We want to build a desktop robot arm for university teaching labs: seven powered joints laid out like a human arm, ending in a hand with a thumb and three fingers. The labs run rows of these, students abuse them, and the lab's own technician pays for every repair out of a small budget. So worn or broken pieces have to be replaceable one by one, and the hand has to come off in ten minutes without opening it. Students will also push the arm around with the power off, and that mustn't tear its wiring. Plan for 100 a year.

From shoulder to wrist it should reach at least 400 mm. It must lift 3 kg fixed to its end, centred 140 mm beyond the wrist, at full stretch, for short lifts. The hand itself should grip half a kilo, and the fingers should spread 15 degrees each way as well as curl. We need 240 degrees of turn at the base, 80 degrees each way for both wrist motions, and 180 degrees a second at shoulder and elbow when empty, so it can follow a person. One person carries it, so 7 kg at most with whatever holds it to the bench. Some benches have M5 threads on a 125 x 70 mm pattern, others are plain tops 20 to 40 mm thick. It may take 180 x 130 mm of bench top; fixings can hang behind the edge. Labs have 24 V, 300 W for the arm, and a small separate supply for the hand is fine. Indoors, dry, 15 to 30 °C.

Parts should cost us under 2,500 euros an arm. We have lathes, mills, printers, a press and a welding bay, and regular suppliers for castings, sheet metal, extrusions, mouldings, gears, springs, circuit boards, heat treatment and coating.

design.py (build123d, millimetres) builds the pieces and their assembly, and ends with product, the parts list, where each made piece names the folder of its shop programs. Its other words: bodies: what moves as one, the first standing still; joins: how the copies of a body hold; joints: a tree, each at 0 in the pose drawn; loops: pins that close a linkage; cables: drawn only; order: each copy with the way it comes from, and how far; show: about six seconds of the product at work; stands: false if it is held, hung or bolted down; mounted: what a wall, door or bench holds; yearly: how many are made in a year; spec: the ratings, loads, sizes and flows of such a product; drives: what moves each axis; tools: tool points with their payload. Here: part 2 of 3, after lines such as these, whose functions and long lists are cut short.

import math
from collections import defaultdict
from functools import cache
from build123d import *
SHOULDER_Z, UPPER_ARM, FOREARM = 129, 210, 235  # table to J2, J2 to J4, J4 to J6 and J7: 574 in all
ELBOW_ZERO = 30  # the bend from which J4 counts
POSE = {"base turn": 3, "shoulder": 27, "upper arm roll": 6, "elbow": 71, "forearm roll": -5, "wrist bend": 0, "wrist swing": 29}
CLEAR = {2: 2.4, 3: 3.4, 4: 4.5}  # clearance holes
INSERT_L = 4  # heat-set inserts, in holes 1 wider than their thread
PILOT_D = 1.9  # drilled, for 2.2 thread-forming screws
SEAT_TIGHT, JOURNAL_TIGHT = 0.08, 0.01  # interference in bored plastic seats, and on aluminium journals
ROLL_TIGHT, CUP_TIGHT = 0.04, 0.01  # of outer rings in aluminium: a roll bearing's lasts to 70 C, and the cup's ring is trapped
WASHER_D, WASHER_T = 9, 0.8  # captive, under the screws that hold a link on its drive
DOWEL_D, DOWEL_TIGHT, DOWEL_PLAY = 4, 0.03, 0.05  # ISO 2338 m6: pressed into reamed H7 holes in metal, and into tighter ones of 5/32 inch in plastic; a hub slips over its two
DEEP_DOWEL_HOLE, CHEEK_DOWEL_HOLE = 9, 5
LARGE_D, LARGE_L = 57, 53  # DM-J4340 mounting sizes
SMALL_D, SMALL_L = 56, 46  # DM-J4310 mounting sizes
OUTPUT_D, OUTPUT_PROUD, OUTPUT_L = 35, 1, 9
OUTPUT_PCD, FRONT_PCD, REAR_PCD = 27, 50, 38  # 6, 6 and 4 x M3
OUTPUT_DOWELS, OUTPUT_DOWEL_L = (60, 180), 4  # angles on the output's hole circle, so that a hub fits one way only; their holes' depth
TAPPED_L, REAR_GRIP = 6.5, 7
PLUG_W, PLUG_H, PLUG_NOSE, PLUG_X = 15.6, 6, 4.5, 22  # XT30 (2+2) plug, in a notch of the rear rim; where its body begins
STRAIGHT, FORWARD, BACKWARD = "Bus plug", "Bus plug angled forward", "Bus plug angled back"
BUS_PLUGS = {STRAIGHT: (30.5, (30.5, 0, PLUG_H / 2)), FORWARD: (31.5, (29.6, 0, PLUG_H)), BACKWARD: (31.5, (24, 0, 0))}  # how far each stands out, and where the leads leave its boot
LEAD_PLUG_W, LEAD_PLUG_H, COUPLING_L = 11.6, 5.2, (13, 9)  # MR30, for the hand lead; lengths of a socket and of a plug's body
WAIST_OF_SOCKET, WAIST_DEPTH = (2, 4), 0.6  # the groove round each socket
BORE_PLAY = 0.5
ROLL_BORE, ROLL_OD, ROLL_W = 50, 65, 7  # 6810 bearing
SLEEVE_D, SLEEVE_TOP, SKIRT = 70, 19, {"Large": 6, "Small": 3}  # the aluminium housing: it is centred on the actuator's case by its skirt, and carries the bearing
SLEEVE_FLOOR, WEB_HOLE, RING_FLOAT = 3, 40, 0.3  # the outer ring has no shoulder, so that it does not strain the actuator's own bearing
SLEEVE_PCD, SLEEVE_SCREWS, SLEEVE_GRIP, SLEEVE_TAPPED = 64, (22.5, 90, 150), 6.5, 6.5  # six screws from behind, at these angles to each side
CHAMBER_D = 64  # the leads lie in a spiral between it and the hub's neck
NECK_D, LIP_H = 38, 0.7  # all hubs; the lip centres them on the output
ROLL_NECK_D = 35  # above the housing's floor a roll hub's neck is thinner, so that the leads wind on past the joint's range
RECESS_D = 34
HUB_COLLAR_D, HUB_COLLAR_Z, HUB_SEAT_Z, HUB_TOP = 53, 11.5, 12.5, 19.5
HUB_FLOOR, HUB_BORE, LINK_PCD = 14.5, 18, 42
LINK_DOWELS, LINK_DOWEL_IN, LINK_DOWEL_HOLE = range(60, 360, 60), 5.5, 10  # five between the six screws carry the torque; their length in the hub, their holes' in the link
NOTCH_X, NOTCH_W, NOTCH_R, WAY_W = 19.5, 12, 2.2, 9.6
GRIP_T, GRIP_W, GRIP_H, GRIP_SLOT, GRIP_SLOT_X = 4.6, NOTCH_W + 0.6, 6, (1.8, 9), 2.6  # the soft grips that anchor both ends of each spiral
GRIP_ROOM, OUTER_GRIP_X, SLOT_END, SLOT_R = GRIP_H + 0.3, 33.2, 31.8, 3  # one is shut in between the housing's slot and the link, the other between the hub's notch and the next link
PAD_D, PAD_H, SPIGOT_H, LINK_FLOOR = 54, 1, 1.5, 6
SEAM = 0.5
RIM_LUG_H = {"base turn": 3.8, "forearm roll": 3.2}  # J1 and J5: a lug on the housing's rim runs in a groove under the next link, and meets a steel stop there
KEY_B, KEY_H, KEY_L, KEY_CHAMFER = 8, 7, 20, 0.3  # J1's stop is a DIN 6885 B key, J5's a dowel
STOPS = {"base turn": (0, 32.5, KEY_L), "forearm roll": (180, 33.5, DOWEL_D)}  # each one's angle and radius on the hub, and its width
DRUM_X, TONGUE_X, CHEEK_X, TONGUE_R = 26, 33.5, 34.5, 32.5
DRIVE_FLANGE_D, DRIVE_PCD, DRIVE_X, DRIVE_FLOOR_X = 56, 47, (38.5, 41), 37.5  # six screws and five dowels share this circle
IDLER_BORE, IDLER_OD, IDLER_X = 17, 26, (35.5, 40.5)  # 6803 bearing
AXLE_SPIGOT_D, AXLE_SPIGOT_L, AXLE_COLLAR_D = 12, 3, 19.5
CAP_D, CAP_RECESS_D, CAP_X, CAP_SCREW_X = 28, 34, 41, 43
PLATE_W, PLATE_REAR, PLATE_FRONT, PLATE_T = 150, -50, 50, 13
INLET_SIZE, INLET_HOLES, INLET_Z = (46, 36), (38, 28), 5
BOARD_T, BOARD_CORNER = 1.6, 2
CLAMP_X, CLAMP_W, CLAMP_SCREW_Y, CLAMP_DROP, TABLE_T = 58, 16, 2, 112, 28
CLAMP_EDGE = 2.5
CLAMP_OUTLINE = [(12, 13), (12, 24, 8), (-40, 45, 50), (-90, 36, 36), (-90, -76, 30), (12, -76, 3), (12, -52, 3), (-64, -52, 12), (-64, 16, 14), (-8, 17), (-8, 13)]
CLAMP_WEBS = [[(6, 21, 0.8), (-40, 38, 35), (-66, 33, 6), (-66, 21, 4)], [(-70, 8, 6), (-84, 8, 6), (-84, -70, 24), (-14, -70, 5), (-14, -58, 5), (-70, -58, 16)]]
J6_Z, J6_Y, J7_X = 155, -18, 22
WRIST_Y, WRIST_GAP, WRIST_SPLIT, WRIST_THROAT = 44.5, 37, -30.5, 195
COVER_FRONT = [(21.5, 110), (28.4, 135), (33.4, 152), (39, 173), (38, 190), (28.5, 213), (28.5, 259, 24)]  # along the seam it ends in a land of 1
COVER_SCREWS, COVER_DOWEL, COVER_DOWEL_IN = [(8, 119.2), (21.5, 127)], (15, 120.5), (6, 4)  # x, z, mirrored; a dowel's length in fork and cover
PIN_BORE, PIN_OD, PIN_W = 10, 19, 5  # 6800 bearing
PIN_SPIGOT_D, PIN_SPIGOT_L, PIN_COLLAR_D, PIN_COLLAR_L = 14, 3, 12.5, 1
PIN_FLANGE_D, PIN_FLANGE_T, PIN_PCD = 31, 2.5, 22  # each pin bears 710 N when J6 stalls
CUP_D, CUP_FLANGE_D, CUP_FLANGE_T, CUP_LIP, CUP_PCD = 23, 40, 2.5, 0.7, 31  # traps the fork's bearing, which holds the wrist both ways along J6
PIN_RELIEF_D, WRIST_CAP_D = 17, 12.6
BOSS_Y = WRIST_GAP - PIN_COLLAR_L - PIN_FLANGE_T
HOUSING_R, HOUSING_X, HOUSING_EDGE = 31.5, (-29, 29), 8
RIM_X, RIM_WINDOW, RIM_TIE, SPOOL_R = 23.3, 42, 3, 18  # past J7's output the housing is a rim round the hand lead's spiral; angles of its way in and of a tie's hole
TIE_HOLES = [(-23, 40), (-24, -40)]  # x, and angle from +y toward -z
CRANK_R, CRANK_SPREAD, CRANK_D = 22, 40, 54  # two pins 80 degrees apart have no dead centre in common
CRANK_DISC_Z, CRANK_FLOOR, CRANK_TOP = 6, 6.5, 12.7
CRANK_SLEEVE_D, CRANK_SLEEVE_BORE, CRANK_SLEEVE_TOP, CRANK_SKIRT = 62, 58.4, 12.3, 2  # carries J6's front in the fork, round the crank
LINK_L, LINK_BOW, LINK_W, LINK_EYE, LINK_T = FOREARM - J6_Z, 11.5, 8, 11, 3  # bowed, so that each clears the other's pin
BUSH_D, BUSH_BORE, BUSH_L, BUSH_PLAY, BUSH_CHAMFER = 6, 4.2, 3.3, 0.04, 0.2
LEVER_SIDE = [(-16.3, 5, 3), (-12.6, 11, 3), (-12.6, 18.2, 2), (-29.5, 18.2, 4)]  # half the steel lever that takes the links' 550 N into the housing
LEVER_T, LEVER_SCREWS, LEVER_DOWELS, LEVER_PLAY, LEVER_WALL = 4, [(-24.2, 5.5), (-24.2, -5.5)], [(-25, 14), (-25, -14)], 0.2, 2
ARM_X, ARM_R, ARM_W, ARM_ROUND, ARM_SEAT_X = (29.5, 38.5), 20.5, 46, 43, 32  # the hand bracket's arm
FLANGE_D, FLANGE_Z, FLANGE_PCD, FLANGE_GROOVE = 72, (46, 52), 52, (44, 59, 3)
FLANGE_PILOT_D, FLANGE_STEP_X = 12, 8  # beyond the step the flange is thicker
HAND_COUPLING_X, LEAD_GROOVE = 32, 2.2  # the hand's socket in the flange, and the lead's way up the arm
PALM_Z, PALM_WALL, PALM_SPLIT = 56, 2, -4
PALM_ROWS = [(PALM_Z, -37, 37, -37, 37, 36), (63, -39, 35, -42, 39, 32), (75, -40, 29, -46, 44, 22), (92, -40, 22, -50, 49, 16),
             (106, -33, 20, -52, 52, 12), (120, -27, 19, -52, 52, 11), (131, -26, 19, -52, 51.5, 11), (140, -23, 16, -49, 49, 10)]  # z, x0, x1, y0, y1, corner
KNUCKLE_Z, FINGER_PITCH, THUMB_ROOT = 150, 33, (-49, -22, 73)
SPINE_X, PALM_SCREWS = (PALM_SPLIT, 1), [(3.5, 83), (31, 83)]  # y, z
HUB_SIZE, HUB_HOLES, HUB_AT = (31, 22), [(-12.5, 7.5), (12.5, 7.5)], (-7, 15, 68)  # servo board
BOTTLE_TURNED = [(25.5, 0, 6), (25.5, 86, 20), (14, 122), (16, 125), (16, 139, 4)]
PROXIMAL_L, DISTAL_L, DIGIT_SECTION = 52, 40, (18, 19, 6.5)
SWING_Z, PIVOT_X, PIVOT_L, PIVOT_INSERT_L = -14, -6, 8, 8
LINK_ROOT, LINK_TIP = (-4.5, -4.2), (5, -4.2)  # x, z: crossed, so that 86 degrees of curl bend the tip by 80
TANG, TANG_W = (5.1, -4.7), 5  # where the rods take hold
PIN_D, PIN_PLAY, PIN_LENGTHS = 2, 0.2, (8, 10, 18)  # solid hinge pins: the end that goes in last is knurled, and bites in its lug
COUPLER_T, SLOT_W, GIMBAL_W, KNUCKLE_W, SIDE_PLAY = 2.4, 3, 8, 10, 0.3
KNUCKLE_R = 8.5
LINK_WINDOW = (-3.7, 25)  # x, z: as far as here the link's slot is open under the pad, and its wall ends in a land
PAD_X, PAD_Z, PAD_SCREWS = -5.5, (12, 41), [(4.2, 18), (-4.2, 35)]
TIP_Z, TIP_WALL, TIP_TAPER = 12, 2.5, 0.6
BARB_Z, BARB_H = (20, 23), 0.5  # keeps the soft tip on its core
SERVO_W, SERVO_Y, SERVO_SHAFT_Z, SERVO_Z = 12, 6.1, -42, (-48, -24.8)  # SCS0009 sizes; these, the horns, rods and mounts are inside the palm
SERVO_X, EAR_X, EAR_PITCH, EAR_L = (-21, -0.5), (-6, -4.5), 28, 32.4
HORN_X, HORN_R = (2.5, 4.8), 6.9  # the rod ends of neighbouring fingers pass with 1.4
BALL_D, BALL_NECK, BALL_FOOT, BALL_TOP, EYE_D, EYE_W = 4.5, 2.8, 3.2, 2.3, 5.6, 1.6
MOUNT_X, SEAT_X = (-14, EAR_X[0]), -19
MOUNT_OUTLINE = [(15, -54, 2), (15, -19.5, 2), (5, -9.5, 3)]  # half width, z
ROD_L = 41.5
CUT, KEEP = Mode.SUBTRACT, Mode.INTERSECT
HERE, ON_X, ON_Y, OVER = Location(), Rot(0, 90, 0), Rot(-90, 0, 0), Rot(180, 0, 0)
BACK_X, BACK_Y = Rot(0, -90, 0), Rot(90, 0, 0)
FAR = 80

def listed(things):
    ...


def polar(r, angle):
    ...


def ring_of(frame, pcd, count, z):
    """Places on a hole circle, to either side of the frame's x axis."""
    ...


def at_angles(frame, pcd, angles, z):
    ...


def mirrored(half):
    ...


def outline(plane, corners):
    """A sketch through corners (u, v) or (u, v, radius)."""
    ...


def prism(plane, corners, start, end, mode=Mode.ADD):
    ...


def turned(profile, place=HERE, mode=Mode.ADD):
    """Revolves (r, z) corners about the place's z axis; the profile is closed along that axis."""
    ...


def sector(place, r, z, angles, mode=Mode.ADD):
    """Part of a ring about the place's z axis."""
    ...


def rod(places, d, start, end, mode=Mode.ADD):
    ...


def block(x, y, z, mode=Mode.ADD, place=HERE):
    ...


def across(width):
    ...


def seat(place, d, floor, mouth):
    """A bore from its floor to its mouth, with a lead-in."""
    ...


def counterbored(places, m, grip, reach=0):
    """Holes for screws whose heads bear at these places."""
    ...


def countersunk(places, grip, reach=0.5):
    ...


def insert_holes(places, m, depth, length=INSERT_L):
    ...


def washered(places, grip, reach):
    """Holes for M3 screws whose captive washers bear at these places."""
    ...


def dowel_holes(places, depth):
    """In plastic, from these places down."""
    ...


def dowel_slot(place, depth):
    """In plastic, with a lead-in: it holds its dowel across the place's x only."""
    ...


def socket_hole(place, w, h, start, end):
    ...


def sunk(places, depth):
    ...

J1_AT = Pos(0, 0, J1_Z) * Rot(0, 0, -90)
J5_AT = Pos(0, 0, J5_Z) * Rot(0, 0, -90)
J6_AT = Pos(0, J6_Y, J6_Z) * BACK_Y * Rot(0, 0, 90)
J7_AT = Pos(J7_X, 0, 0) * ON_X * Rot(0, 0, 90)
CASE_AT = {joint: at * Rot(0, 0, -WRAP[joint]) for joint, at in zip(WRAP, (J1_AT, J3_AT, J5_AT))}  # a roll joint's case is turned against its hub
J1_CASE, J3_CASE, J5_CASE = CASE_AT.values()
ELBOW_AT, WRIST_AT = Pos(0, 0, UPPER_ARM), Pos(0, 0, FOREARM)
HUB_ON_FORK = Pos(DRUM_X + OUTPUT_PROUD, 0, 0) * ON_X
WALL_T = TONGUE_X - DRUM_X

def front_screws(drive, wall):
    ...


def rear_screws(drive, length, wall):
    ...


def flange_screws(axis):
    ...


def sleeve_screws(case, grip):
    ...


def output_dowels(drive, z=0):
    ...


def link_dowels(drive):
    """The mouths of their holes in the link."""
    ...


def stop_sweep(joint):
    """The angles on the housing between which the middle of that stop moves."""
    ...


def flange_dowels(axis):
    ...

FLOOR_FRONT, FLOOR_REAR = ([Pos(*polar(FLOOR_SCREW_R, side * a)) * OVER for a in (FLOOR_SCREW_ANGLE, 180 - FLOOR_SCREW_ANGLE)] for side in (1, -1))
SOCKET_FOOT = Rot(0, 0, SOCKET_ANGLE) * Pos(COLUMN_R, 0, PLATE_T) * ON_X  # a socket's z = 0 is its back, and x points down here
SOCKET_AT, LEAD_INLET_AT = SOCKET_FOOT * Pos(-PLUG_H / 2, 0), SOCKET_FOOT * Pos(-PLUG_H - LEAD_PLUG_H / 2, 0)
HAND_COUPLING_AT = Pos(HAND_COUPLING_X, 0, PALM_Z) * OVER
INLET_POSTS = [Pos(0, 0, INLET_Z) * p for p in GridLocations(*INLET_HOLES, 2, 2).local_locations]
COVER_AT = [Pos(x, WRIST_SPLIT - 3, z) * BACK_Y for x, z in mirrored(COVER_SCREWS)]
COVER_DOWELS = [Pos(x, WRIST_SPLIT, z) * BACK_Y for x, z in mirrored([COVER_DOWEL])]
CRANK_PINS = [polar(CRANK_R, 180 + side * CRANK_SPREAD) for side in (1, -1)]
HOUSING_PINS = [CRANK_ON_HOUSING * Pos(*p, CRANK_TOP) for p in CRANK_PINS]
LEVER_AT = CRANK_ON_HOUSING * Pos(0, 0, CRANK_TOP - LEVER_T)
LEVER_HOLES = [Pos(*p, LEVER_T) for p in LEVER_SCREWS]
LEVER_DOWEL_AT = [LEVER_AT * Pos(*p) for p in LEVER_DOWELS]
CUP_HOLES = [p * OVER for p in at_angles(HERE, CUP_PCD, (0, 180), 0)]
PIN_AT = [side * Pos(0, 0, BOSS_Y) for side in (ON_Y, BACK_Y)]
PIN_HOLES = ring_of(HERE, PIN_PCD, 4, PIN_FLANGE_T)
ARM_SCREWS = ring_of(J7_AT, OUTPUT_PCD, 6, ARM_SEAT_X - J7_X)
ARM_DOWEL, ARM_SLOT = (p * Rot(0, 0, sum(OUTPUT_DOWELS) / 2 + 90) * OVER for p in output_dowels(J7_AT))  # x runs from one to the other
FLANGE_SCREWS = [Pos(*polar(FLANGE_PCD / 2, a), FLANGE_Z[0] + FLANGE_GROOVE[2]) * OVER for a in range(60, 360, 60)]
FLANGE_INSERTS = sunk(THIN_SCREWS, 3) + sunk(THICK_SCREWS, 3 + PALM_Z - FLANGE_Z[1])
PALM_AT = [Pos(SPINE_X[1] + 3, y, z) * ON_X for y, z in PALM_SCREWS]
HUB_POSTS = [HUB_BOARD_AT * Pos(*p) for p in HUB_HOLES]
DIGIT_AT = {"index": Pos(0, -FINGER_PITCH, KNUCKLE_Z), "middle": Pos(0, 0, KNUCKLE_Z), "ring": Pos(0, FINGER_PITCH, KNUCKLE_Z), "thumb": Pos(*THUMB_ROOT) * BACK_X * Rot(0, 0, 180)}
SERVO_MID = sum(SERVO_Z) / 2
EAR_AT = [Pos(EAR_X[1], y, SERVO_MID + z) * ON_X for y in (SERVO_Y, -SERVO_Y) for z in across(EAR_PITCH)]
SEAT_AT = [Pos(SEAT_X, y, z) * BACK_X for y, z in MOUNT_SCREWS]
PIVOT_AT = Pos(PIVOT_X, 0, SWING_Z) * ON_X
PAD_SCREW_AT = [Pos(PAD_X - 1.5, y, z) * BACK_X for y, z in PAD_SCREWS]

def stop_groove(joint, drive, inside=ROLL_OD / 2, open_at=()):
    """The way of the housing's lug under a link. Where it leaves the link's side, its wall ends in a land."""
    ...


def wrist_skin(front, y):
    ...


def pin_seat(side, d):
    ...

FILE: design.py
def make_wrist_cover():
    r = CRANK_R + LINK_EYE / 2 + 0.8
    with BuildPart() as cover:
        wrist_skin(COVER_FRONT, (-WRIST_Y, WRIST_SPLIT))
        with BuildSketch(Plane.XZ.offset(-WRIST_SPLIT)):  # room for the links
            Polygon(*mirrored([(r - 3, J6_Z - 12), (r + 0.5, J6_Z - 3), (44, J6_Z - 3), (44, FOREARM + FAR)]), align=None)
            with Locations((0, J6_Z)):
                Circle(r)
        extrude(amount=LINK_T + 1.2, mode=CUT)
        with BuildSketch(Plane.XZ.offset(-WRIST_SPLIT)):  # and for their screws' heads; the rim ends in a land
            Polygon(*mirrored([(CRANK_R, J6_Z), (CRANK_R, J6_Z + 24), (40, J6_Z + 24), (r + 0.5, J6_Z - 3), (44, J6_Z - 3), (44, FOREARM + FAR)]), align=None)
        extrude(amount=WRIST_GAP + WRIST_SPLIT, mode=CUT)
        turned([(r - 1.5, WRIST_GAP - 2.8), (r - 4.3, WRIST_GAP)], Pos(0, 0, J6_Z) * BACK_Y, CUT)
        countersunk(COVER_AT, 3, 12)
        dowel_holes([p * OVER for p in COVER_DOWELS], COVER_DOWEL_IN[1] + SEAM)
        pin_seat(BACK_Y, PIN_OD)
        stop_groove("forearm roll", J5_AT, PAD_D / 2)
    return cover.part


def make_wrist_cap():
    top = WRIST_Y - WRIST_GAP - PIN_W
    with BuildPart() as cap:
        turned([(WRIST_CAP_D / 2, 0), (WRIST_CAP_D / 2, top - 0.3), (WRIST_CAP_D / 2 - 0.3, top)])
        countersunk(Pos(0, 0, top), top)
    return cap.part


def lever_outline(grown=0):
    with BuildSketch() as sketch:
        add(outline(Plane.XY, LEVER_SIDE + [(x, -y, r) for x, y, r in reversed(LEVER_SIDE)]))
        if grown:
            offset(amount=grown)
    return sketch.sketch


def make_wrist_housing():
    rear, flat, lever = J7_X - SMALL_L, WRIST_SPLIT + 0.3, Plane(LEVER_AT)
    wall, pocket = lever * lever_outline(LEVER_WALL), lever * lever_outline(LEVER_PLAY)
    with BuildPart() as housing:
        turned([(HOUSING_R - HOUSING_EDGE, HOUSING_X[0]), (HOUSING_R, HOUSING_X[0] + HOUSING_EDGE - 2, HOUSING_EDGE), (HOUSING_R, HOUSING_X[1], 1)], ON_X)
        extrude(wall, LEVER_T, dir=lever.z_dir)  # the lever's pocket and its wall
        extrude(wall, 20, dir=-lever.z_dir)
        block((-FAR, FAR), (-FAR, flat), (-FAR, FAR), CUT)
        rod(ON_Y, PIN_FLANGE_D, -BOSS_Y, BOSS_Y)
        extrude(pocket, LEVER_T, dir=lever.z_dir, mode=CUT)
        insert_holes(sunk([LEVER_AT * p for p in LEVER_HOLES], LEVER_T), 3, 5)
        dowel_holes(LEVER_DOWEL_AT, DEEP_DOWEL_HOLE)
        rod(sunk(HOUSING_PINS, LEVER_T), CLEAR[4], -1.3, 0, CUT)
        seat(ON_X, SMALL_D + BORE_PLAY, rear, HOUSING_X[1])
        for place in PIN_AT:
            seat(place, PIN_SPIGOT_D, -PIN_SPIGOT_L - 0.3, 0)
            insert_holes(sunk([place * p for p in PIN_HOLES], PIN_FLANGE_T), 3, 4.5)
        countersunk(rear_screws(J7_AT, SMALL_L, rear - HOUSING_X[0]), rear - HOUSING_X[0])
        block((rear, rear + PLUG_H + 1), (0, FAR), across(PLUG_W + 1), CUT)  # passes the plug
        rod([Pos(x, 0, 0) * Rot(-a, 0, 0) * ON_Y for x, a in TIE_HOLES], 3, SMALL_D / 2 - 1, HOUSING_R + 1, CUT)
        block((0, FAR), across(20), (RIM_X - J7_X - 1, FAR), CUT, J7_AT * Rot(0, 0, RIM_WINDOW))
        rod(J7_AT * Rot(0, 0, RIM_TIE) * Pos(0, 0, (RIM_X + HOUSING_X[1]) / 2 - J7_X - 1) * ON_X, 3, 0, FAR, CUT)
    return housing.part


def beyond_step(d, x, start, end):
    """That part of a disc which lies toward the bracket's arm."""
    with BuildSketch(Plane.XY.offset(start)) as segment:
        Circle(d / 2)
        split(bisect_by=Plane.YZ.offset(x))
    extrude(segment.sketch, end - start)


def make_hand_bracket():
    with BuildPart() as bracket:
        turned([(FLANGE_D / 2, FLANGE_Z[0], 2), (FLANGE_D / 2, FLANGE_Z[1])])
        with BuildSketch(Plane.XY.offset(FLANGE_Z[0])):
            Circle(FLANGE_GROOVE[1] / 2)
            Circle(FLANGE_GROOVE[0] / 2, mode=CUT)
            Polygon((0, 0), polar(FAR, -50), polar(FAR, 50), align=None, mode=CUT)
        extrude(amount=FLANGE_GROOVE[2], mode=CUT)
        beyond_step(FLANGE_D, FLANGE_STEP_X, FLANGE_Z[1], PALM_Z)
        block((J7_X, ARM_X[1]), across(ARM_W), (FLANGE_Z[0], PALM_Z))
        prism(Plane.YZ, mirrored([(ARM_R, 0), (ARM_W / 2 - 2, FLANGE_Z[0])]), *ARM_X)
        turned([(NECK_D / 2, J7_X - LIP_H), (NECK_D / 2, RIM_X), (SPOOL_R, RIM_X), (SPOOL_R, ARM_X[0]), (ARM_R, ARM_X[0]), (ARM_R, ARM_X[1])], ON_X)
        rod(HERE, 2 * ARM_ROUND, -FAR, FAR, KEEP)
        rod(ON_X, OUTPUT_D + 0.1, J7_X - 1, J7_X, CUT)
        washered(ARM_SCREWS, ARM_SEAT_X - J7_X, ARM_X[1] - ARM_SEAT_X)
        dowel_holes([ARM_DOWEL], DEEP_DOWEL_HOLE)
        dowel_slot(ARM_SLOT, DEEP_DOWEL_HOLE)
        turned([(FLANGE_PILOT_D / 2 - 0.1, FLANGE_Z[1]), (FLANGE_PILOT_D / 2 - 0.1, FLANGE_Z[1] + 1), (FLANGE_PILOT_D / 2 - 0.5, FLANGE_Z[1] + 1.4)])
        counterbored(FLANGE_SCREWS, 3, 7)
        block((ARM_X[0], ARM_X[0] + LEAD_GROOVE), across(5), (SPOOL_R + 1.5, FLANGE_Z[0]), CUT)
        block(across(LEAD_PLUG_H + 0.6), across(LEAD_PLUG_W + 0.6), (COUPLING_L[0], sum(COUPLING_L) + PLUG_NOSE + 2.5), CUT, HAND_COUPLING_AT)
        socket_hole(HAND_COUPLING_AT, LEAD_PLUG_W, LEAD_PLUG_H, 0, COUPLING_L[0])
    return bracket.part


# ================================================================ turned and cut metal
BREAK = 0.4  # on turned edges
DRIVE_Z = [x - DRUM_X - OUTPUT_PROUD for x in (*DRIVE_X, DRIVE_FLOOR_X)]  # flange's underside, top and recess, from the output's face
JOURNAL_R = (ROLL_BORE + JOURNAL_TIGHT) / 2
ROLL_HUB = [(NECK_D / 2, HUB_COLLAR_Z), (HUB_COLLAR_D / 2, HUB_COLLAR_Z), (HUB_COLLAR_D / 2, HUB_SEAT_Z), (JOURNAL_R, HUB_SEAT_Z), (JOURNAL_R, HUB_TOP - BREAK), (JOURNAL_R - BREAK, HUB_TOP)]
DRIVE_HUB = [(NECK_D / 2, DRIVE_Z[0]), (DRIVE_FLANGE_D / 2, DRIVE_Z[0]), (DRIVE_FLANGE_D / 2, DRIVE_Z[1] - BREAK), (DRIVE_FLANGE_D / 2 - BREAK, DRIVE_Z[1])]
WRIST_CRANK = [(NECK_D / 2, CRANK_DISC_Z), (CRANK_D / 2, CRANK_DISC_Z), (CRANK_D / 2, CRANK_TOP - BREAK), (CRANK_D / 2 - BREAK, CRANK_TOP)]
AXLE_Z = [TONGUE_X - AXLE_SPIGOT_L, TONGUE_X, IDLER_X[0], IDLER_X[1] - 0.1]
STUB_AXLE = [(AXLE_SPIGOT_D / 2 - 0.05, AXLE_COLLAR_D / 2, (IDLER_BORE + JOURNAL_TIGHT) / 2), [z - TONGUE_X for z in AXLE_Z]]  # radii, and where they begin and end
WRIST_PIN = [(PIN_SPIGOT_D / 2 - 0.1, PIN_FLANGE_D / 2, PIN_COLLAR_D / 2, (PIN_BORE + JOURNAL_TIGHT) / 2), [-PIN_SPIGOT_L, 0, PIN_FLANGE_T, WRIST_GAP - BOSS_Y, WRIST_GAP + PIN_W - 0.1 - BOSS_Y]]
SEAT_R, FLOOR_Z = (ROLL_OD - ROLL_TIGHT) / 2, SLEEVE_FLOOR - OUTPUT_PROUD
NECK_RELIEF = [(NECK_D / 2, FLOOR_Z - BREAK), (NECK_D / 2 - BREAK, FLOOR_Z), (ROLL_NECK_D / 2, FLOOR_Z), (ROLL_NECK_D / 2, HUB_COLLAR_Z), (NECK_D / 2, HUB_COLLAR_Z)]
ROLL_SLEEVE = [(CHAMBER_D / 2, FLOOR_Z), (CHAMBER_D / 2, HUB_SEAT_Z - RING_FLOAT), (SEAT_R, HUB_SEAT_Z - RING_FLOAT), (SEAT_R, SLEEVE_TOP - BREAK), (SEAT_R + BREAK, SLEEVE_TOP)]
CRANK_SLEEVE = [(CRANK_SLEEVE_BORE / 2, FLOOR_Z), (CRANK_SLEEVE_BORE / 2, CRANK_SLEEVE_TOP - BREAK), (CRANK_SLEEVE_BORE / 2 + BREAK, CRANK_SLEEVE_TOP)]
LUGGED_SLEEVE = {joint: [*ROLL_SLEEVE, (SEAT_R + BREAK, SLEEVE_TOP + h - BREAK), (SEAT_R + 2 * BREAK, SLEEVE_TOP + h)] for joint, h in RIM_LUG_H.items()}  # a higher rim, of which the mill leaves the lug
SLEEVES = {"Base roll housing": (SLEEVE_D, LARGE_D, SKIRT["Large"], LUGGED_SLEEVE["base turn"]), "Large roll housing": (SLEEVE_D, LARGE_D, SKIRT["Large"], ROLL_SLEEVE),
           "Small roll housing": (SLEEVE_D, SMALL_D, SKIRT["Small"], LUGGED_SLEEVE["forearm roll"]),
           "Crank housing": (CRANK_SLEEVE_D, SMALL_D, CRANK_SKIRT, CRANK_SLEEVE)}  # outside, the actuator's case, the skirt, the inside
CASE_PLAY = 0.04
CUP_L, CUP_R = CUP_LIP + PIN_W, (PIN_OD - CUP_TIGHT) / 2
CUP_OUTSIDE = [(CUP_FLANGE_D / 2, 0), (CUP_FLANGE_D / 2, CUP_FLANGE_T), (CUP_D / 2, CUP_FLANGE_T), (CUP_D / 2, CUP_L - BREAK), (CUP_D / 2 - BREAK, CUP_L)]
CUP_INSIDE = [(PIN_RELIEF_D / 2, 0), (PIN_RELIEF_D / 2, CUP_LIP), (CUP_R, CUP_LIP), (CUP_R, CUP_L - BREAK), (CUP_R + BREAK, CUP_L)]


def hub(profile, floor):
    """What all hubs share: a lip that fits the actuator's output, six screws, a recess for their heads, and two dowels."""
    top = profile[-1][1]
    turned([(NECK_D / 2 - BREAK, -LIP_H), (NECK_D / 2, BREAK - LIP_H), *profile])
    turned([(OUTPUT_D / 2 + 0.3, -LIP_H), (OUTPUT_D / 2, 0.3 - LIP_H), (OUTPUT_D / 2, 0)], mode=CUT)
    turned([(RECESS_D / 2, floor), (RECESS_D / 2, top - BREAK), (RECESS_D / 2 + BREAK, top)], mode=CUT)
    counterbored(ring_of(HERE, OUTPUT_PCD, 6, floor), 3, floor)
    rod(output_dowels(HERE), DOWEL_D + DOWEL_PLAY, 0, floor, CUT)


def notch(width, mouth, end, r, z):
    prism(Plane.XY, [(end, -width / 2, r), (mouth, -width / 2), (mouth, width / 2), (end, width / 2, r)], *z, CUT)


def sleeve(d, case_d, skirt, inside):
    """What the four housings share: a skirt that fits the actuator's case, and a floor that is screwed to its front."""
    low, top, pilot = -OUTPUT_PROUD - skirt, inside[-1][1], (case_d + CASE_PLAY) / 2
    turned([(d / 2 - BREAK, low), (d / 2, low + BREAK), (d / 2, top - BREAK), (d / 2 - BREAK, top)])
    turned([(pilot + BREAK, low), (pilot, low + BREAK), (pilot, -OUTPUT_PROUD), (WEB_HOLE / 2, -OUTPUT_PROUD), (WEB_HOLE / 2, FLOOR_Z), *inside], mode=CUT)
    countersunk(front_screws(HERE, SLEEVE_FLOOR), SLEEVE_FLOOR, 0)


def roll_housing(name, size, stops=None):
    """stops: the joint whose lug stands on the rim."""
    with BuildPart() as part:
        sleeve(*SLEEVES[name])
        if stops:
            sector(HERE, (SEAT_R, FAR), (SLEEVE_TOP, FAR), stop_sweep(stops), CUT)
            for angle in stop_sweep(stops):  # the lug's ends lie square to the stop
                block((0, FAR), across(STOPS[stops][2]), (SLEEVE_TOP, FAR), CUT, Rot(0, 0, angle))
        block((0, FAR), across(NOTCH_W), (-FAR, GRIP_ROOM - OUTPUT_PROUD - SKIRT[size]), CUT)  # the leads are laid in through this slot
        if size == "Large":
            notch(NOTCH_W, 0, SLOT_END, SLOT_R, (-FAR, FLOOR_Z))
            rod(sleeve_screws(HERE, 0), 3, -SLEEVE_TAPPED, 0, CUT)
            rod(sleeve_screws(HERE, 0), 2.5, -SLEEVE_TAPPED - 1, 0, CUT)
    return part.part


def make_base_roll_housing():
    return roll_housing("Base roll housing", "Large", stops="base turn")


def make_large_roll_housing():
    return roll_housing("Large roll housing", "Large")


def make_small_roll_housing():
    return roll_housing("Small roll housing", "Small", stops="forearm roll")


def make_crank_housing():
    with BuildPart() as part:
        sleeve(*SLEEVES["Crank housing"])
    return part.part


def make_bearing_cup():
    with BuildPart() as cup:
        turned(CUP_OUTSIDE)
        turned(CUP_INSIDE, mode=CUT)
        countersunk(CUP_HOLES, CUP_FLANGE_T)
    return cup.part


def make_lead_grip():
    """It is slit, and opens for the leads; the notch then squeezes it on them."""
    with BuildPart() as grip:
        prism(Plane.XY, [(0, -GRIP_W / 2, NOTCH_R), (GRIP_T, -GRIP_W / 2), (GRIP_T, GRIP_W / 2), (0, GRIP_W / 2, NOTCH_R)], 0, GRIP_H)
        with BuildSketch():
            with Locations((GRIP_SLOT_X, 0)):
                SlotOverall(GRIP_SLOT[1], GRIP_SLOT[0], rotation=90)
                Rectangle(GRIP_T, 1, align=(Align.MIN, Align.CENTER))
        extrude(amount=GRIP_H, mode=CUT)
    return grip.part


def make_roll_hub():
    with BuildPart() as part:
        hub(ROLL_HUB, HUB_FLOOR)
        revolve(outline(Plane.XZ, NECK_RELIEF), Axis.Z, mode=CUT)
        rod(HERE, HUB_BORE, 0, HUB_FLOOR, CUT)
        rod(ring_of(HERE, LINK_PCD, 6, 0), 3, HUB_COLLAR_Z, HUB_TOP, CUT)
        rod(link_dowels(HERE), DOWEL_D, 0, LINK_DOWEL_IN + 1, CUT)
        notch(NOTCH_W, ROLL_OD / 2, NOTCH_X, NOTCH_R, (HUB_TOP - GRIP_ROOM, HUB_TOP))
        notch(WAY_W, ROLL_OD / 2, NOTCH_X, NOTCH_R, (HUB_COLLAR_Z, HUB_TOP))
    return part.part


def make_drive_hub():
    with BuildPart() as part:
        hub(DRIVE_HUB, DRIVE_Z[2])
        rod(HERE, 3, 0, DRIVE_Z[2], CUT)
        countersunk(ring_of(HERE, DRIVE_PCD, 6, DRIVE_Z[1]), DRIVE_Z[1] - DRIVE_Z[0])
        rod(at_angles(HERE, DRIVE_PCD, LINK_DOWELS, 0), DOWEL_D, *DRIVE_Z[:2], CUT)
    return part.part


def make_wrist_crank():
    with BuildPart() as part:
        hub(WRIST_CRANK, CRANK_FLOOR)
        rod(HERE, HUB_BORE, 0, CRANK_FLOOR, CUT)
        rod([Pos(*p) for p in CRANK_PINS], 4, CRANK_DISC_Z, CRANK_TOP, CUT)
    return part.part


def collared(radii, z):
    steps = [(r, h) for r, *ends in zip(radii, z, z[1:]) for h in ends]
    return [(radii[0] - BREAK, z[0]), (radii[0], z[0] + BREAK), *steps[1:-1], (radii[-1], z[-1] - BREAK), (radii[-1] - BREAK, z[-1])]


def make_stub_axle():
    with BuildPart() as axle:
        turned(collared(*STUB_AXLE))
        rod(HERE, CLEAR[3], -FAR, FAR, CUT)
    return axle.part


def make_wrist_pin():
    with BuildPart() as pin:
        turned(collared(*WRIST_PIN))
        countersunk(PIN_HOLES, PIN_FLANGE_T)
        rod(HERE, 3, -FAR, FAR, CUT)
    return pin.part


def make_wrist_lever():
    blank = lever_outline()
    with BuildPart() as lever:
        extrude(blank, LEVER_T, dir=(0, 0, 1))
        rod([Pos(*p) for p in CRANK_PINS], 4, 0, LEVER_T, CUT)
        rod([Pos(*p) for p in LEVER_DOWELS], DOWEL_D, 0, LEVER_T, CUT)
        countersunk(LEVER_HOLES, LEVER_T)
    return lever.part


def make_link_bush():
    with BuildPart() as bush:
        rod(HERE, BUSH_D - BUSH_PLAY, 0, BUSH_L)
        chamfer(edges().group_by(Axis.Z)[-1], BUSH_CHAMFER)
        rod(HERE, BUSH_BORE, 0, BUSH_L, CUT)
    return bush.part


def make_wrist_link():
    with BuildPart() as link:
        with BuildSketch():
            with BuildLine(mode=Mode.PRIVATE) as bow:
                ThreePointArc((0, 0), (LINK_L / 2, LINK_BOW), (LINK_L, 0))
            SlotArc(bow.edges()[0], LINK_W)
            with Locations((0, 0), (LINK_L, 0)):
                Circle(LINK_EYE / 2)
            fillet([v for v in vertices() if 1 < v.X < LINK_L - 1], 4)
            with Locations((0, 0), (LINK_L, 0)):
                Circle(BUSH_D / 2, mode=CUT)
        extrude(amount=LINK_T)
    return link.part


# ================================================================ hand
def palm_body(wall):
    rows = [Pos((x0 + x1) / 2, (y0 + y1) / 2, z) * Wire.make_rect(x1 - x0 - 2 * wall, y1 - y0 - 2 * wall) for z, x0, x1, y0, y1, _ in PALM_ROWS]
    return Solid.make_loft([w.fillet_2d(row[5] - wall, w.vertices()) for w, row in zip(rows, PALM_ROWS)])


@cache
def palm_skin():
    top = PALM_ROWS[-1][0]
    with BuildPart() as skin:
        with BuildPart(mode=Mode.PRIVATE) as room:
            add(palm_body(PALM_WALL))
            split(bisect_by=Plane.XY.offset(top - PALM_WALL), keep=Keep.BOTTOM)
            rod(HERE, FLANGE_D - 4, PALM_Z - 1, PALM_Z + 1)
        add(palm_body(0))
        add(room.part, mode=CUT)
        for name, place in DIGIT_AT.items():  # a window for each digit
            depth = SWING_Z - (10 if name == "thumb" else 4), 0
            block((-15, 13), across(25), depth, CUT, place)
            block((2, 13), across(27.5), depth, CUT, place)  # wider where the rods swing out
    return skin.part


def palm_half(keep, post_d, foot, far):
    skin, core = palm_skin(), palm_body(PALM_WALL / 2)
    with BuildPart() as half:
        with BuildPart(mode=Mode.PRIVATE) as posts:
            rod([Pos(0, y, z) * ON_X for y, z in PALM_SCREWS], post_d, foot, far)
            add(core, mode=KEEP)
        add(skin)
        split(bisect_by=Plane.YZ.offset(PALM_SPLIT), keep=keep)
        add(posts.part)
        if keep == Keep.TOP:
            counterbored(PALM_AT, 3, 3, FAR)
        else:
            insert_holes(sunk(PALM_AT, 8), 3, 6)
    return half.part


def make_palm_shell():
    return palm_half(Keep.BOTTOM, 7.6, SPINE_X[0], -FAR)


def make_back_cover():
    return palm_half(Keep.TOP, 7.9, SPINE_X[1], FAR)

def servo_window(place=HERE, open_to=0):
    y = SERVO_Y + SERVO_W / 2 + 0.2
    block((SERVO_X[0] - 0.5, 0), (-y, y + open_to), (SERVO_Z[0] - 0.2, SERVO_Z[1] + 0.2), CUT, place)


def make_palm_frame():
    deck = [THUMB_ROOT[2] - MOUNT_X[0], THUMB_ROOT[2] - SEAT_X]
    thumb_side = THUMB_ROOT[1] + FINGER_PITCH / 2
    with BuildPart() as frame:
        rod(HERE, FLANGE_D, FLANGE_Z[1], PALM_Z)
        block((FLANGE_STEP_X - 0.5, FAR), (-FAR, FAR), (0, PALM_Z), CUT)
        beyond_step(FLANGE_D - 5.4, SPINE_X[1] - 1, PALM_Z, PALM_Z + INSERT_L)
        prism(Plane.YZ, [(thumb_side, PALM_Z), (31, PALM_Z), (39, deck[0]), (thumb_side, deck[0])], *SPINE_X)
        prism(Plane.XZ, [(-22, PALM_Z), (18, PALM_Z), (6, deck[0]), (-19, deck[0])], -thumb_side - 4, -thumb_side)
        block((SEAT_X, 6), (thumb_side - 4, 42), deck)
        block((SEAT_X, MOUNT_X[1]), (thumb_side - 4, 42), (deck[1], KNUCKLE_Z + MOUNT_OUTLINE[0][1] - 0.3))
        block((SEAT_X, MOUNT_X[0]), (thumb_side - 4, 42), (deck[1], KNUCKLE_Z + MOUNT_OUTLINE[0][1]))
        prism(Plane.XZ, [(SEAT_X, deck[0]), (SEAT_X - 7, deck[1] + 4), (SEAT_X - 3, 122), (SEAT_X, 128)], -FINGER_PITCH / 2 - 1.5, -FINGER_PITCH / 2 + 1.5)
        prism(Plane.XZ, [(THUMB_ROOT[0] + 18, deck[1]), (SEAT_X + 2, deck[1]), (SEAT_X + 2, 124), (SEAT_X - 3, 122)], 17.5, 20.5)  # props the index on the thumb's seat
        block((SEAT_X, MOUNT_X[0]), across(2 * FINGER_PITCH), (KNUCKLE_Z + MOUNT_OUTLINE[0][1], KNUCKLE_Z - 17.5))
        for name, place in DIGIT_AT.items():
            half = [(14.6, MOUNT_OUTLINE[0][1]), (14.6, -19), (13, -17.5)]
            prism(Plane(place * Plane.YZ.location), mirrored(half), SEAT_X, MOUNT_X[0])
        block((THUMB_ROOT[0] + 17.5, 5), (thumb_side - 4, thumb_side + 2), deck)
        for name, place in DIGIT_AT.items():
            servo_window(place, 5 * (name == "thumb"))
            counterbored([place * p for p in SEAT_AT], 2, MOUNT_X[0] - SEAT_X)
        rod(HUB_POSTS, 5.4, HUB_AT[0] - SPINE_X[0], 0)
        insert_holes(HUB_POSTS, 2, 5, 3)
        counterbored(PALM_AT, 3, 8)
        insert_holes(FLANGE_INSERTS, 3, 5.6)
        rod(HERE, FLANGE_PILOT_D, FLANGE_Z[1], FLANGE_Z[1] + 1.6, CUT)
        block((HAND_COUPLING_X - LEAD_PLUG_H / 2 - 0.5, FAR), across(LEAD_PLUG_W + 1), (PALM_Z, PALM_Z + INSERT_L), CUT)
    return frame.part


def make_finger_mount():
    with BuildPart() as mount:
        prism(Plane.YZ, mirrored(MOUNT_OUTLINE), *MOUNT_X)
        servo_window()
        rod(EAR_AT, PILOT_D, -7.5, 0, CUT)
        rod(SEAT_AT, PILOT_D, -11, 0, CUT)
        insert_holes(PIVOT_AT, 3, PIVOT_INSERT_L, PIVOT_INSERT_L)
    return mount.part


def pin_at(x, z):
    return Pos(x, 0, z) * ON_Y


def make_finger_gimbal():
    low, high = PIVOT_X + 0.1, PIVOT_X + PIVOT_L - 0.1
    with BuildPart() as gimbal:
        with BuildSketch(Plane.XZ):
            Polygon((low, SWING_Z), (high, SWING_Z), (high, -4), (3, -1), (-2.2, 2.3), (-6.6, -2.7), (low, -6.5), align=None)
            Circle(3.2)
            with Locations(LINK_ROOT):
                Circle(2.6)
        extrude(amount=GIMBAL_W / 2, both=True)
        rod(Pos(0, 0, SWING_Z) * ON_X, GIMBAL_W, low, high)
        block((-FAR, FAR), across(SLOT_W), (LINK_ROOT[1] - 3, FAR), CUT)
        rod(PIVOT_AT, 4 + PIN_PLAY, 0, PIVOT_L, CUT)
        rod(pin_at(0, 0), PIN_D + PIN_PLAY, -FAR, FAR, CUT)
        rod(pin_at(*LINK_ROOT), PIN_D, -FAR, FAR, CUT)
    return gimbal.part


COUPLER_L = math.dist(LINK_ROOT, (LINK_TIP[0], PROXIMAL_L + LINK_TIP[1]))


def make_finger_link():
    with BuildPart() as link:
        with BuildSketch(Plane.XZ):
            SlotCenterPoint((0, COUPLER_L / 2), (0, 0), 3.2)
            with Locations((0, 0), (0, COUPLER_L)):
                Circle(2.5)
                Circle((PIN_D + PIN_PLAY) / 2, mode=CUT)
        extrude(amount=COUPLER_T / 2, both=True)
    return link.part


def digit_bar(start, end):
    with BuildSketch(Plane.XY.offset(start)) as section:
        RectangleRounded(*DIGIT_SECTION)
    extrude(section.sketch, end - start)


def make_proximal_segment():
    half, neck = DIGIT_SECTION[0] / 2, PROXIMAL_L - KNUCKLE_R - 1
    with BuildPart() as segment:
        digit_bar(-FAR / 8, PROXIMAL_L + KNUCKLE_R)
        with BuildSketch(Plane.XZ):
            Polygon((3.4, -1), (half + 1, 3.5), (half + 1, neck + 4), (0, PROXIMAL_L + 1), (-half - 1, neck + 4), (-half - 1, 11), (-3.2, 0), align=None)
            Circle(3.6)
            with Locations((0, PROXIMAL_L)):
                Circle(KNUCKLE_R)
        extrude(amount=FAR, both=True, mode=KEEP)
        block((-FAR, 3.9), across(GIMBAL_W + 2 * SIDE_PLAY), (-FAR, 9), CUT)
        with BuildSketch(Plane.XZ):  # the tang that the rods take hold of
            Polygon((3.9, 4), (3.9, -3), TANG, (TANG[0] + 2.5, TANG[1]), (half, 4), align=None)
            with Locations(TANG):
                Circle(2.5)
        extrude(amount=TANG_W / 2, both=True)
        block((-FAR, FAR), across(KNUCKLE_W + 2 * SIDE_PLAY), (neck, FAR), CUT)
        prism(Plane.XZ, [(-half, 8), (1.5, 8), (7.5, neck + 1), (-0.5, neck + 1), (-2.3, 29), LINK_WINDOW, (-half, LINK_WINDOW[1])], *across(SLOT_W), CUT)
        block((-FAR, PAD_X), (-FAR, FAR), PAD_Z, CUT)
        rod(PAD_SCREW_AT, PILOT_D, -7.5, 0, CUT)
        rod([pin_at(0, 0), pin_at(0, PROXIMAL_L)], PIN_D, -FAR, FAR, CUT)
        rod(pin_at(*TANG), 2.1, *across(TANG_W), CUT)
    return segment.part


def make_finger_pad():
    with BuildPart() as pad:
        digit_bar(PAD_Z[0] + 0.1, PAD_Z[1] - 0.1)
        block((-FAR, PAD_X), across(DIGIT_SECTION[1] - 3), (0, FAR), KEEP)
        counterbored(PAD_SCREW_AT, 2, 2, 3)
    return pad.part


def tip_body(wall):
    """The fingertip's outside, or with a wall the core that it is pushed onto."""
    b, w, r = DIGIT_SECTION
    with BuildPart(mode=Mode.PRIVATE) as tip:
        for z, less in ((TIP_Z, wall), (DISTAL_L - 1.4 * wall, wall + TIP_TAPER)):
            with BuildSketch(Plane.XY.offset(z)):
                RectangleRounded(b - 2 * less, w - 2 * less, r - wall)
        loft()
        fillet(edges().group_by(Axis.Z)[-1], r - wall - 0.5)
    return tip.part


def make_distal_segment():
    with BuildPart() as segment:
        digit_bar(KNUCKLE_R + 0.5, TIP_Z)
        add(tip_body(TIP_WALL))
        for z, wall in zip(BARB_Z, (TIP_WALL - BARB_H, TIP_WALL + TIP_TAPER)):
            with BuildSketch(Plane.XY.offset(z)):
                RectangleRounded(DIGIT_SECTION[0] - 2 * wall, DIGIT_SECTION[1] - 2 * wall, DIGIT_SECTION[2] - wall)
        loft()
        with BuildSketch(Plane.XZ):
            Rectangle(2 * KNUCKLE_R - 0.6, KNUCKLE_R + 0.5, align=(Align.CENTER, Align.MIN))
            Circle(KNUCKLE_R - 0.3)
            with Locations(LINK_TIP):
                Circle(2.5)
        extrude(amount=KNUCKLE_W / 2, both=True)
        block((-FAR, FAR), across(SLOT_W), (-FAR, 0), CUT)
        rod(pin_at(0, 0), PIN_D + PIN_PLAY, -FAR, FAR, CUT)
        rod(pin_at(*LINK_TIP), PIN_D, -FAR, FAR, CUT)
    return segment.part


def make_fingertip():
    with BuildPart() as tip:
        add(tip_body(0))
        add(tip_body(TIP_WALL), mode=CUT)
    return tip.part


# ================================================================ bought parts
def actuator_case(d, length):
    with BuildPart() as case:
        turned([(d / 2 - 0.6, -length), (d / 2, 0.6 - length), (d / 2, -OUTPUT_PROUD - 0.6), (d / 2 - 0.6, -OUTPUT_PROUD)])
        rod(HERE, OUTPUT_D + 0.1, -OUTPUT_L - 0.1, 0, CUT)
        rod(front_screws(HERE, 0) + rear_screws(HERE, length, 0), 3, -TAPPED_L, 0, CUT)
        for side in (1, -1):
            block((side * PLUG_X, side * d), across(PLUG_W), (-length, PLUG_H - length), CUT)
            block((side * (PLUG_X - PLUG_NOSE - 0.2), side * d), across(PLUG_W - 4), (1 - length, PLUG_H - 1 - length), CUT)
        block((d / 2 - 3, d), across(8), (5 - length, 8 - length), CUT, Rot(0, 0, 123))  # service port
        rod(Rot(0, 0, 100) * Pos(0, 0, 18 - length) * ON_X, 3, d / 2 - 2, d, CUT)  # status lamp
    return case.part


def make_large_actuator_case():
    return actuator_case(LARGE_D, LARGE_L)


def make_small_actuator_case():
    return actuator_case(SMALL_D, SMALL_L)


def make_actuator_output():
    with BuildPart() as output:
        rod(HERE, OUTPUT_D - 0.04, -OUTPUT_L, 0)
        rod(ring_of(HERE, OUTPUT_PCD, 6, 0), 3, -TAPPED_L, 0, CUT)
        rod(output_dowels(HERE), DOWEL_D, -OUTPUT_DOWEL_L, 0, CUT)
    return output.part


def make_bus_plug(kind):
    end, way_out = BUS_PLUGS[kind]
    with BuildPart() as plug:
        block((PLUG_X, end), across(PLUG_W), (0, PLUG_H))
        chamfer(edges().filter_by(Axis.Z).group_by(Axis.X)[-1], 1.2)
        block((PLUG_X - PLUG_NOSE, PLUG_X), across(PLUG_W - 3.96), (0.98, PLUG_H - 0.98))
        block(across(2), across(5.6), across(2), CUT, Pos(*way_out))
    return plug.part


def make_socket(w, h):
    with BuildPart() as socket:
        block(across(h), across(w), (0, COUPLING_L[0]))
        for side in (1, -1):
            block(across(h), (side * (w / 2 - WAIST_DEPTH), side * w), WAIST_OF_SOCKET, CUT)
        block(across(h - 1.6), across(w - 1.6), (COUPLING_L[0] - PLUG_NOSE - 0.2, COUPLING_L[0]), CUT)
    return socket.part


def make_plug(w, h):
    with BuildPart() as plug:
        block(across(h - 0.2), across(w - 0.2), (COUPLING_L[0], sum(COUPLING_L)))
        fillet(edges().filter_by(Axis.Z), 1.2)
        block(across(h - 1.56), across(w - 1.56), (COUPLING_L[0] - PLUG_NOSE, COUPLING_L[0]))
    return plug.part


def make_ring(bore, outside, width):
    with BuildPart() as ring:
        rod(HERE, outside, 0, width)
        rod(HERE, bore, 0, width, CUT)
    return ring.part


def make_clamp_frame():
    with BuildPart() as frame:
        prism(Plane.YZ, CLAMP_OUTLINE, *across(CLAMP_W))
        fillet(edges().group_by(Axis.X)[0] + edges().group_by(Axis.X)[-1], CLAMP_EDGE)
        for side in (1, -1):
            for web in CLAMP_WEBS:
                prism(Plane.YZ, web, *sorted((side * 2, side * CLAMP_W)), CUT)
        rod(Pos(0, CLAMP_SCREW_Y), 10, -FAR, -TABLE_T, CUT)
    return frame.part


def make_clamp_screw():
    with BuildPart() as screw:
        turned([(7, -CLAMP_DROP, 2), (7, 14 - CLAMP_DROP), (5, 14 - CLAMP_DROP), (5, -TABLE_T - 7), (11, -TABLE_T - 3), (11, -TABLE_T)])
        rod(Pos(0, 0, 7 - CLAMP_DROP) * ON_Y, 5, -32, 32)
    return screw.part


def make_bottle():
    with BuildPart() as bottle:
        turned(BOTTLE_TURNED)
    return bottle.part


def make_servo_case():
    with BuildPart() as case:
        block(SERVO_X, across(SERVO_W), SERVO_Z)
        fillet(edges().filter_by(Axis.X), 0.8)
        block(EAR_X, across(SERVO_W), [SERVO_MID + z for z in across(EAR_L)])
        rod([Pos(0, 0, SERVO_MID + z) * ON_X for z in across(EAR_PITCH)], CLEAR[2], *EAR_X, CUT)
        rod(Pos(0, 0, SERVO_SHAFT_Z) * ON_X, SERVO_W - 1, SERVO_X[1], HORN_X[0] - 0.7)
        rod(Pos(0, 0, SERVO_SHAFT_Z) * ON_X, 4.1, -3.1, HORN_X[0], CUT)
    return case.part


def make_servo_horn():
    with BuildPart() as horn:
        with BuildSketch(Plane.XY.offset(HORN_X[0])):
            Circle(3.3)
            SlotCenterPoint((HORN_R / 2, 0), (0, 0), 4.6)
            with Locations((HORN_R, 0)):
                Circle(1, mode=CUT)
        extrude(amount=HORN_X[1] - HORN_X[0])
        rod(HERE, 4, -3, HORN_X[0])
    return horn.part


def make_rod_ball():
    with BuildPart() as ball:
        Sphere(BALL_D / 2)
        rod(HERE, BALL_NECK, -BALL_FOOT, BALL_TOP)
        rod(HERE, 2.1, -BALL_FOOT, BALL_TOP, CUT)
    return ball.part


def make_push_rod():
    with BuildPart() as push_rod:
        rod(ON_X, EYE_D, *across(EYE_W))
        rod(Pos(0, 0, ROD_L) * ON_Y, EYE_D, *across(EYE_W))
        rod(HERE, 2, EYE_D / 2 - 0.4, ROD_L - EYE_D / 2 + 0.4)
        with Locations((0, 0, 0), (0, 0, ROD_L)):
            Sphere(BALL_D / 2 + 0.03, mode=CUT)
    return push_rod.part


def screw(m, length, head, key, top):
    with BuildPart() as part:
        turned([(0.38 * m, -length), (m / 2, 0.12 * m - length), *head])
        with BuildSketch(Plane.XY.offset(top)):
            RegularPolygon(key / 2, 6, major_radius=False)
        extrude(amount=-0.44 * m, mode=CUT)
    return part.part


def make_cap_screw(m, length):
    r, key = {2: (1.9, 1.5), 3: (2.75, 2.5)}[m]
    return screw(m, length, [(m / 2, 0), (r, 0), (r, 0.9 * m), (r - 0.08 * m, m)], key, m)


def make_washer_screw(length):
    """z = 0 is the washer's underside; the length counts from under the head."""
    top = WASHER_T + 3
    return screw(3, length - WASHER_T, [(1.5, 0), (WASHER_D / 2, 0), (WASHER_D / 2, WASHER_T), (2.75, WASHER_T), (2.75, top - 0.3), (2.5, top)], 2.5, top)


def make_countersunk_screw(length):
    return screw(3, length, [(1.5, -1.86), (3.36, 0)], 2, 0)


def make_button_screw(length):
    return screw(4, length, [(2, 0), (3.8, 0), (3.8, 0.3), (3.1, 1.3), (1.6, 2.2)], 2.5, 2.2)


def make_tapping_screw(length):
    with BuildPart() as part:
        turned([(0.2, -length), (1.1, 1.8 - length), (1.1, 0), (2.1, 0), (2.1, 1), (1.4, 1.8)])
        for angle in (0, 90):
            block(across(2), across(0.5), (0.8, 2), CUT, Rot(0, 0, angle))
    return part.part


def make_shoulder_screw():
    return screw(3, 7, [(1.5, 0), (2, 0), (2, PIVOT_L), (3.5, PIVOT_L), (3.5, PIVOT_L + 2.7), (3.2, PIVOT_L + 3)], 2, PIVOT_L + 3)


def make_insert(m, length):
    with BuildPart() as insert:
        rod(HERE, m + 1, -length, 0)
        rod(HERE, m, -length, 0, CUT)
    return insert.part


def make_nut():
    with BuildPart() as nut:
        with BuildSketch():
            RegularPolygon(2, 6, major_radius=False)
            Circle(1, mode=CUT)
        extrude(amount=1.6)
    return nut.part


def make_dowel(d, length):
    with BuildPart() as pin:
        rod(HERE, d, 0, length)
        chamfer(edges().filter_by(GeomType.CIRCLE), d / 10)
    return pin.part


def make_stop_key():
    with BuildPart() as key:
        Box(KEY_L, KEY_B, KEY_H, align=(Align.CENTER, Align.CENTER, Align.MIN))
        chamfer(key.edges(), KEY_CHAMFER)
    return key.part


FRAME = {"base": Pos(0, 0, CLAMP_DROP)}  # the table's top
FRAME["carrier"] = FRAME["base"] * Rot(0, 0, POSE["base turn"])
FRAME["shoulder fork"] = FRAME["carrier"] * Pos(0, 0, SHOULDER_Z) * Rot(-POSE["shoulder"], 0, 0)
FRAME["upper arm"] = FRAME["shoulder fork"] * Rot(0, 0, POSE["upper arm roll"])
FRAME["forearm"] = FRAME["upper arm"] * ELBOW_AT * Rot(-ELBOW_ZERO - POSE["elbow"], 0, 0)
FRAME["wrist fork"] = FRAME["forearm"] * Rot(0, 0, POSE["forearm roll"])
FRAME["wrist"] = FRAME["wrist fork"] * WRIST_AT * Rot(0, POSE["wrist bend"], 0)
FRAME["crank"] = FRAME["wrist fork"] * J6_AT * Rot(0, 0, -POSE["wrist bend"])
FRAME["hand"] = FRAME["wrist"] * Rot(POSE["wrist swing"], 0, 0)

places, bodies, joins, joints, loops, drives = defaultdict(list), defaultdict(list), [], [], [], []


def point(place):
    return [round(v, 4) for v in place.position]


def way(place):
    return [round(v, 6) for v in Plane(place).z_dir]


def fit(piece, body, place):
    """Places a copy on a body, in that body's frame, and gives its name."""
    places[piece].append(FRAME[body] * place)
    bodies[body].append(f"{piece}-{len(places[piece])}")
    return bodies[body][-1]


def last(piece):
    """The copy that was placed last, or the first that is to come."""
    return f"{piece}-{len(places[piece]) or 1}"


def step(names, body, side, travel):
    """A step of the assembly: the copies come from the +z of side."""
    return [{"put": listed(names), "from": way(FRAME[body] * side), "travel": travel}]


def put(piece, body, at=HERE, side=None, travel=25, press=None):
    """Places copies and gives their step; fasteners come along their own axis."""
    names = [fit(piece, body, place) for place in listed(at)]
    joins.extend([name, last(host), "press"] for name in names for host in listed(press or []))
    return step(names, body, listed(at)[0] if side is None else side, travel)


def plug_in(piece, body, at, moves, press):
    """For what comes round a corner: its moves from its place outward, in its own frame."""
    origin = (FRAME[body] * at).position
    path = [[round(v, 4) for v in (FRAME[body] * at * Pos(*move)).position - origin] for move in moves]
    return [{"put": put(piece, body, at, press=press)[0]["put"], "path": path}]


def aside(name, steps, body, side, travel):
    """What is built on the bench and then put in as one."""
    first, *rest = steps
    return [{"group": name, "steps": [{"put": first["put"]} if "put" in first else first, *rest]}] + step("@" + name, body, side, travel)


def hinge(name, on, moves, axis, span=None, now=0):
    joints.append({"name": name, "type": "hinge", "on": on, "moves": moves, "at": point(FRAME[on] * axis), "axis": way(FRAME[on] * axis)})
    if span:
        joints[-1]["range"] = [span[0] - now, span[1] - now]


# Loads over the rated torque are held for a short time only. The drivers report their temperature: at 50 C the controller lowers the arm onto the table, and only at 60 C,
# under the PETG's 70, does a driver cut out.
RATING = {"Large": {"rated": 12, "peak": 40, "speed": 200}, "Small": {"rated": 3.5, "peak": 12, "speed": 687}}  # N m, degrees a second


def bus_socket(at, size, turn):
    return at * Rot(0, 0, turn) * Pos(0, 0, -(LARGE_L if size == "Large" else SMALL_L))


def bus_plug(kind, body, at, size, turn):
    socket = bus_socket(at, size, turn)
    return put(kind, body, socket, socket * ON_X, 15, f"{size} actuator case")


def actuator(joint, size, body, at, driven, output_at, plugs, dowel="Dowel pin 4x8", dowel_into=None):
    """An actuator with its output's dowels, and the plugs of the bus on its +x and -x side."""
    pair = [fit(f"{size} actuator case", body, at), fit(f"{size} actuator output", driven, output_at)]
    drives.append({"joint": joint, "by": pair, **RATING[size], "brake": False})
    steps = [{"put": pair}] + put(dowel, driven, output_dowels(output_at, -OUTPUT_DOWEL_L), press=f"{size} actuator output")
    if dowel_into:  # the first only: the second stands in a slot
        joins.append([steps[-1]["put"][0], dowel_into, "press"])
    for kind, turn in zip(plugs, (0, 180)):
        steps += bus_plug(kind, body, at, size, turn)
    return steps


def on_actuator(housing, body, at, host):
    return put(housing, body, at, press=host) + put("Countersunk screw M3x8", body, front_screws(at, SLEEVE_FLOOR))


def bearing(kind, outer, inner, host, shaft):
    """outer, inner: the body and place of each ring."""
    rings = [fit(f"{kind} bearing outer ring", *outer), fit(f"{kind} bearing inner ring", *inner)]
    joins.extend([[rings[0], host, "press"], [rings[1], shaft, "press"]])
    return step(rings, outer[0], outer[1], 20)


def roll_unit(joint, size, housing, body, driven, at, host, link, plugs):
    """Actuator, housing, leads, hub and bearing are put together on the bench, and go into their link as one."""
    case, ring = CASE_AT[joint], at * Pos(0, 0, HUB_SEAT_Z)
    steps = actuator(joint, size, body, case, driven, at, plugs) + on_actuator(housing, body, case, host)
    steps += put("Lead grip", body, case * Pos(OUTER_GRIP_X, 0, -OUTPUT_PROUD - SKIRT[size]) * Rot(0, 0, 180), case * ON_X, 15)
    # The bare hub stands on the anvil for its dowels and its bearing, so that no pressing force passes through the actuator.
    on_hub = put("Roll hub", driven, at) + put("Dowel pin 4x12", driven, at_angles(at, LINK_PCD, LINK_DOWELS, HUB_TOP - LINK_DOWEL_IN), press=["Roll hub", link])
    on_hub += put("Lead grip", driven, at * Pos(NOTCH_X, 0, HUB_TOP - GRIP_ROOM)) + bearing("Roll", (body, ring), (driven, ring), last(housing), last("Roll hub"))
    # The leads are wound on its neck; then a sleeve presses the outer ring into the housing, which stands on its skirt.
    steps += aside(joint + " hub", on_hub, driven, at, 35) + put("Cap screw M3x20", driven, ring_of(at, OUTPUT_PCD, 6, HUB_FLOOR))
    return aside(joint + " unit", steps, body, at, 100)


def side_plate(piece, body, drive, axis, screws):
    steps = put(piece, body) + put("Insert M3", body, axis * ON_X * Pos(0, 0, -DRUM_X), press=piece)
    return aside(piece, steps, body, BACK_X, 30) + put("Countersunk screw M3x12", body, rear_screws(drive, LARGE_L, WALL_T) + screws)


def close_fork(name, fork, host, axis, drum, drum_axis):
    """The drive hub and its cap on the right; stub axle, bearing and cap on the left."""
    right, left, screw_x = axis * ON_X, drum_axis * BACK_X, Pos(0, 0, CAP_SCREW_X)
    steps = put("Drive hub", fork, axis * HUB_ON_FORK, travel=30) + put("Cap screw M3x16", fork, ring_of(right, OUTPUT_PCD, 6, DRIVE_FLOOR_X))
    steps += put("Dowel pin 4x6", fork, sunk(flange_dowels(axis), 3.7), press=["Drive hub", host])
    steps += put("Countersunk screw M3x6", fork, flange_screws(axis)) + put(f"{name} drive cap", fork, right) + put("Countersunk screw M3x12", fork, right * screw_x)
    steps += put("Stub axle", drum, left * Pos(0, 0, TONGUE_X))
    steps += bearing("Idler", (fork, axis * BACK_X * Pos(0, 0, IDLER_X[0])), (drum, left * Pos(0, 0, IDLER_X[0])), last(host), last("Stub axle"))
    return steps + put(f"{name} cap", drum, left) + put("Countersunk screw M3x16", drum, left * screw_x)


def fork_inserts(body, axis, host):
    return put("Insert M3", body, sunk(flange_screws(axis), DRIVE_X[1] - DRIVE_X[0]), press=host)


def base_steps():
    b = "base"
    steps = put("Base", b)
    steps += roll_unit("base turn", "Large", "Base roll housing", b, "carrier", J1_AT, "Base", "Shoulder carrier", [FORWARD])
    steps += put("Countersunk screw M3x12", b, sleeve_screws(J1_CASE, SLEEVE_GRIP), travel=70)
    floor = put("Base floor", b) + put("Insert M2", b, INLET_POSTS, press="Base floor") + put("Inlet board", b, Pos(0, 0, INLET_Z)) + put("Cap screw M2x5", b, sunk(INLET_POSTS, -BOARD_T))
    steps += aside("floor", floor, b, OVER, 25) + put("Countersunk screw M3x6", b, FLOOR_FRONT) + bus_plug(BACKWARD, b, J1_CASE, "Large", 180)
    panel = put("Column panel", b) + put("Insert M3", b, sunk(FLOOR_REAR, PLATE_T), press="Column panel")
    panel += put("Lead socket", b, LEAD_INLET_AT, SOCKET_FOOT * ON_X, press="Column panel") + put("Supply socket", b, SOCKET_AT, SOCKET_FOOT * ON_X, press="Column panel")
    return steps + aside("panel", panel, b, BACK_Y, 60) + put("Countersunk screw M3x16", b, FLOOR_REAR)
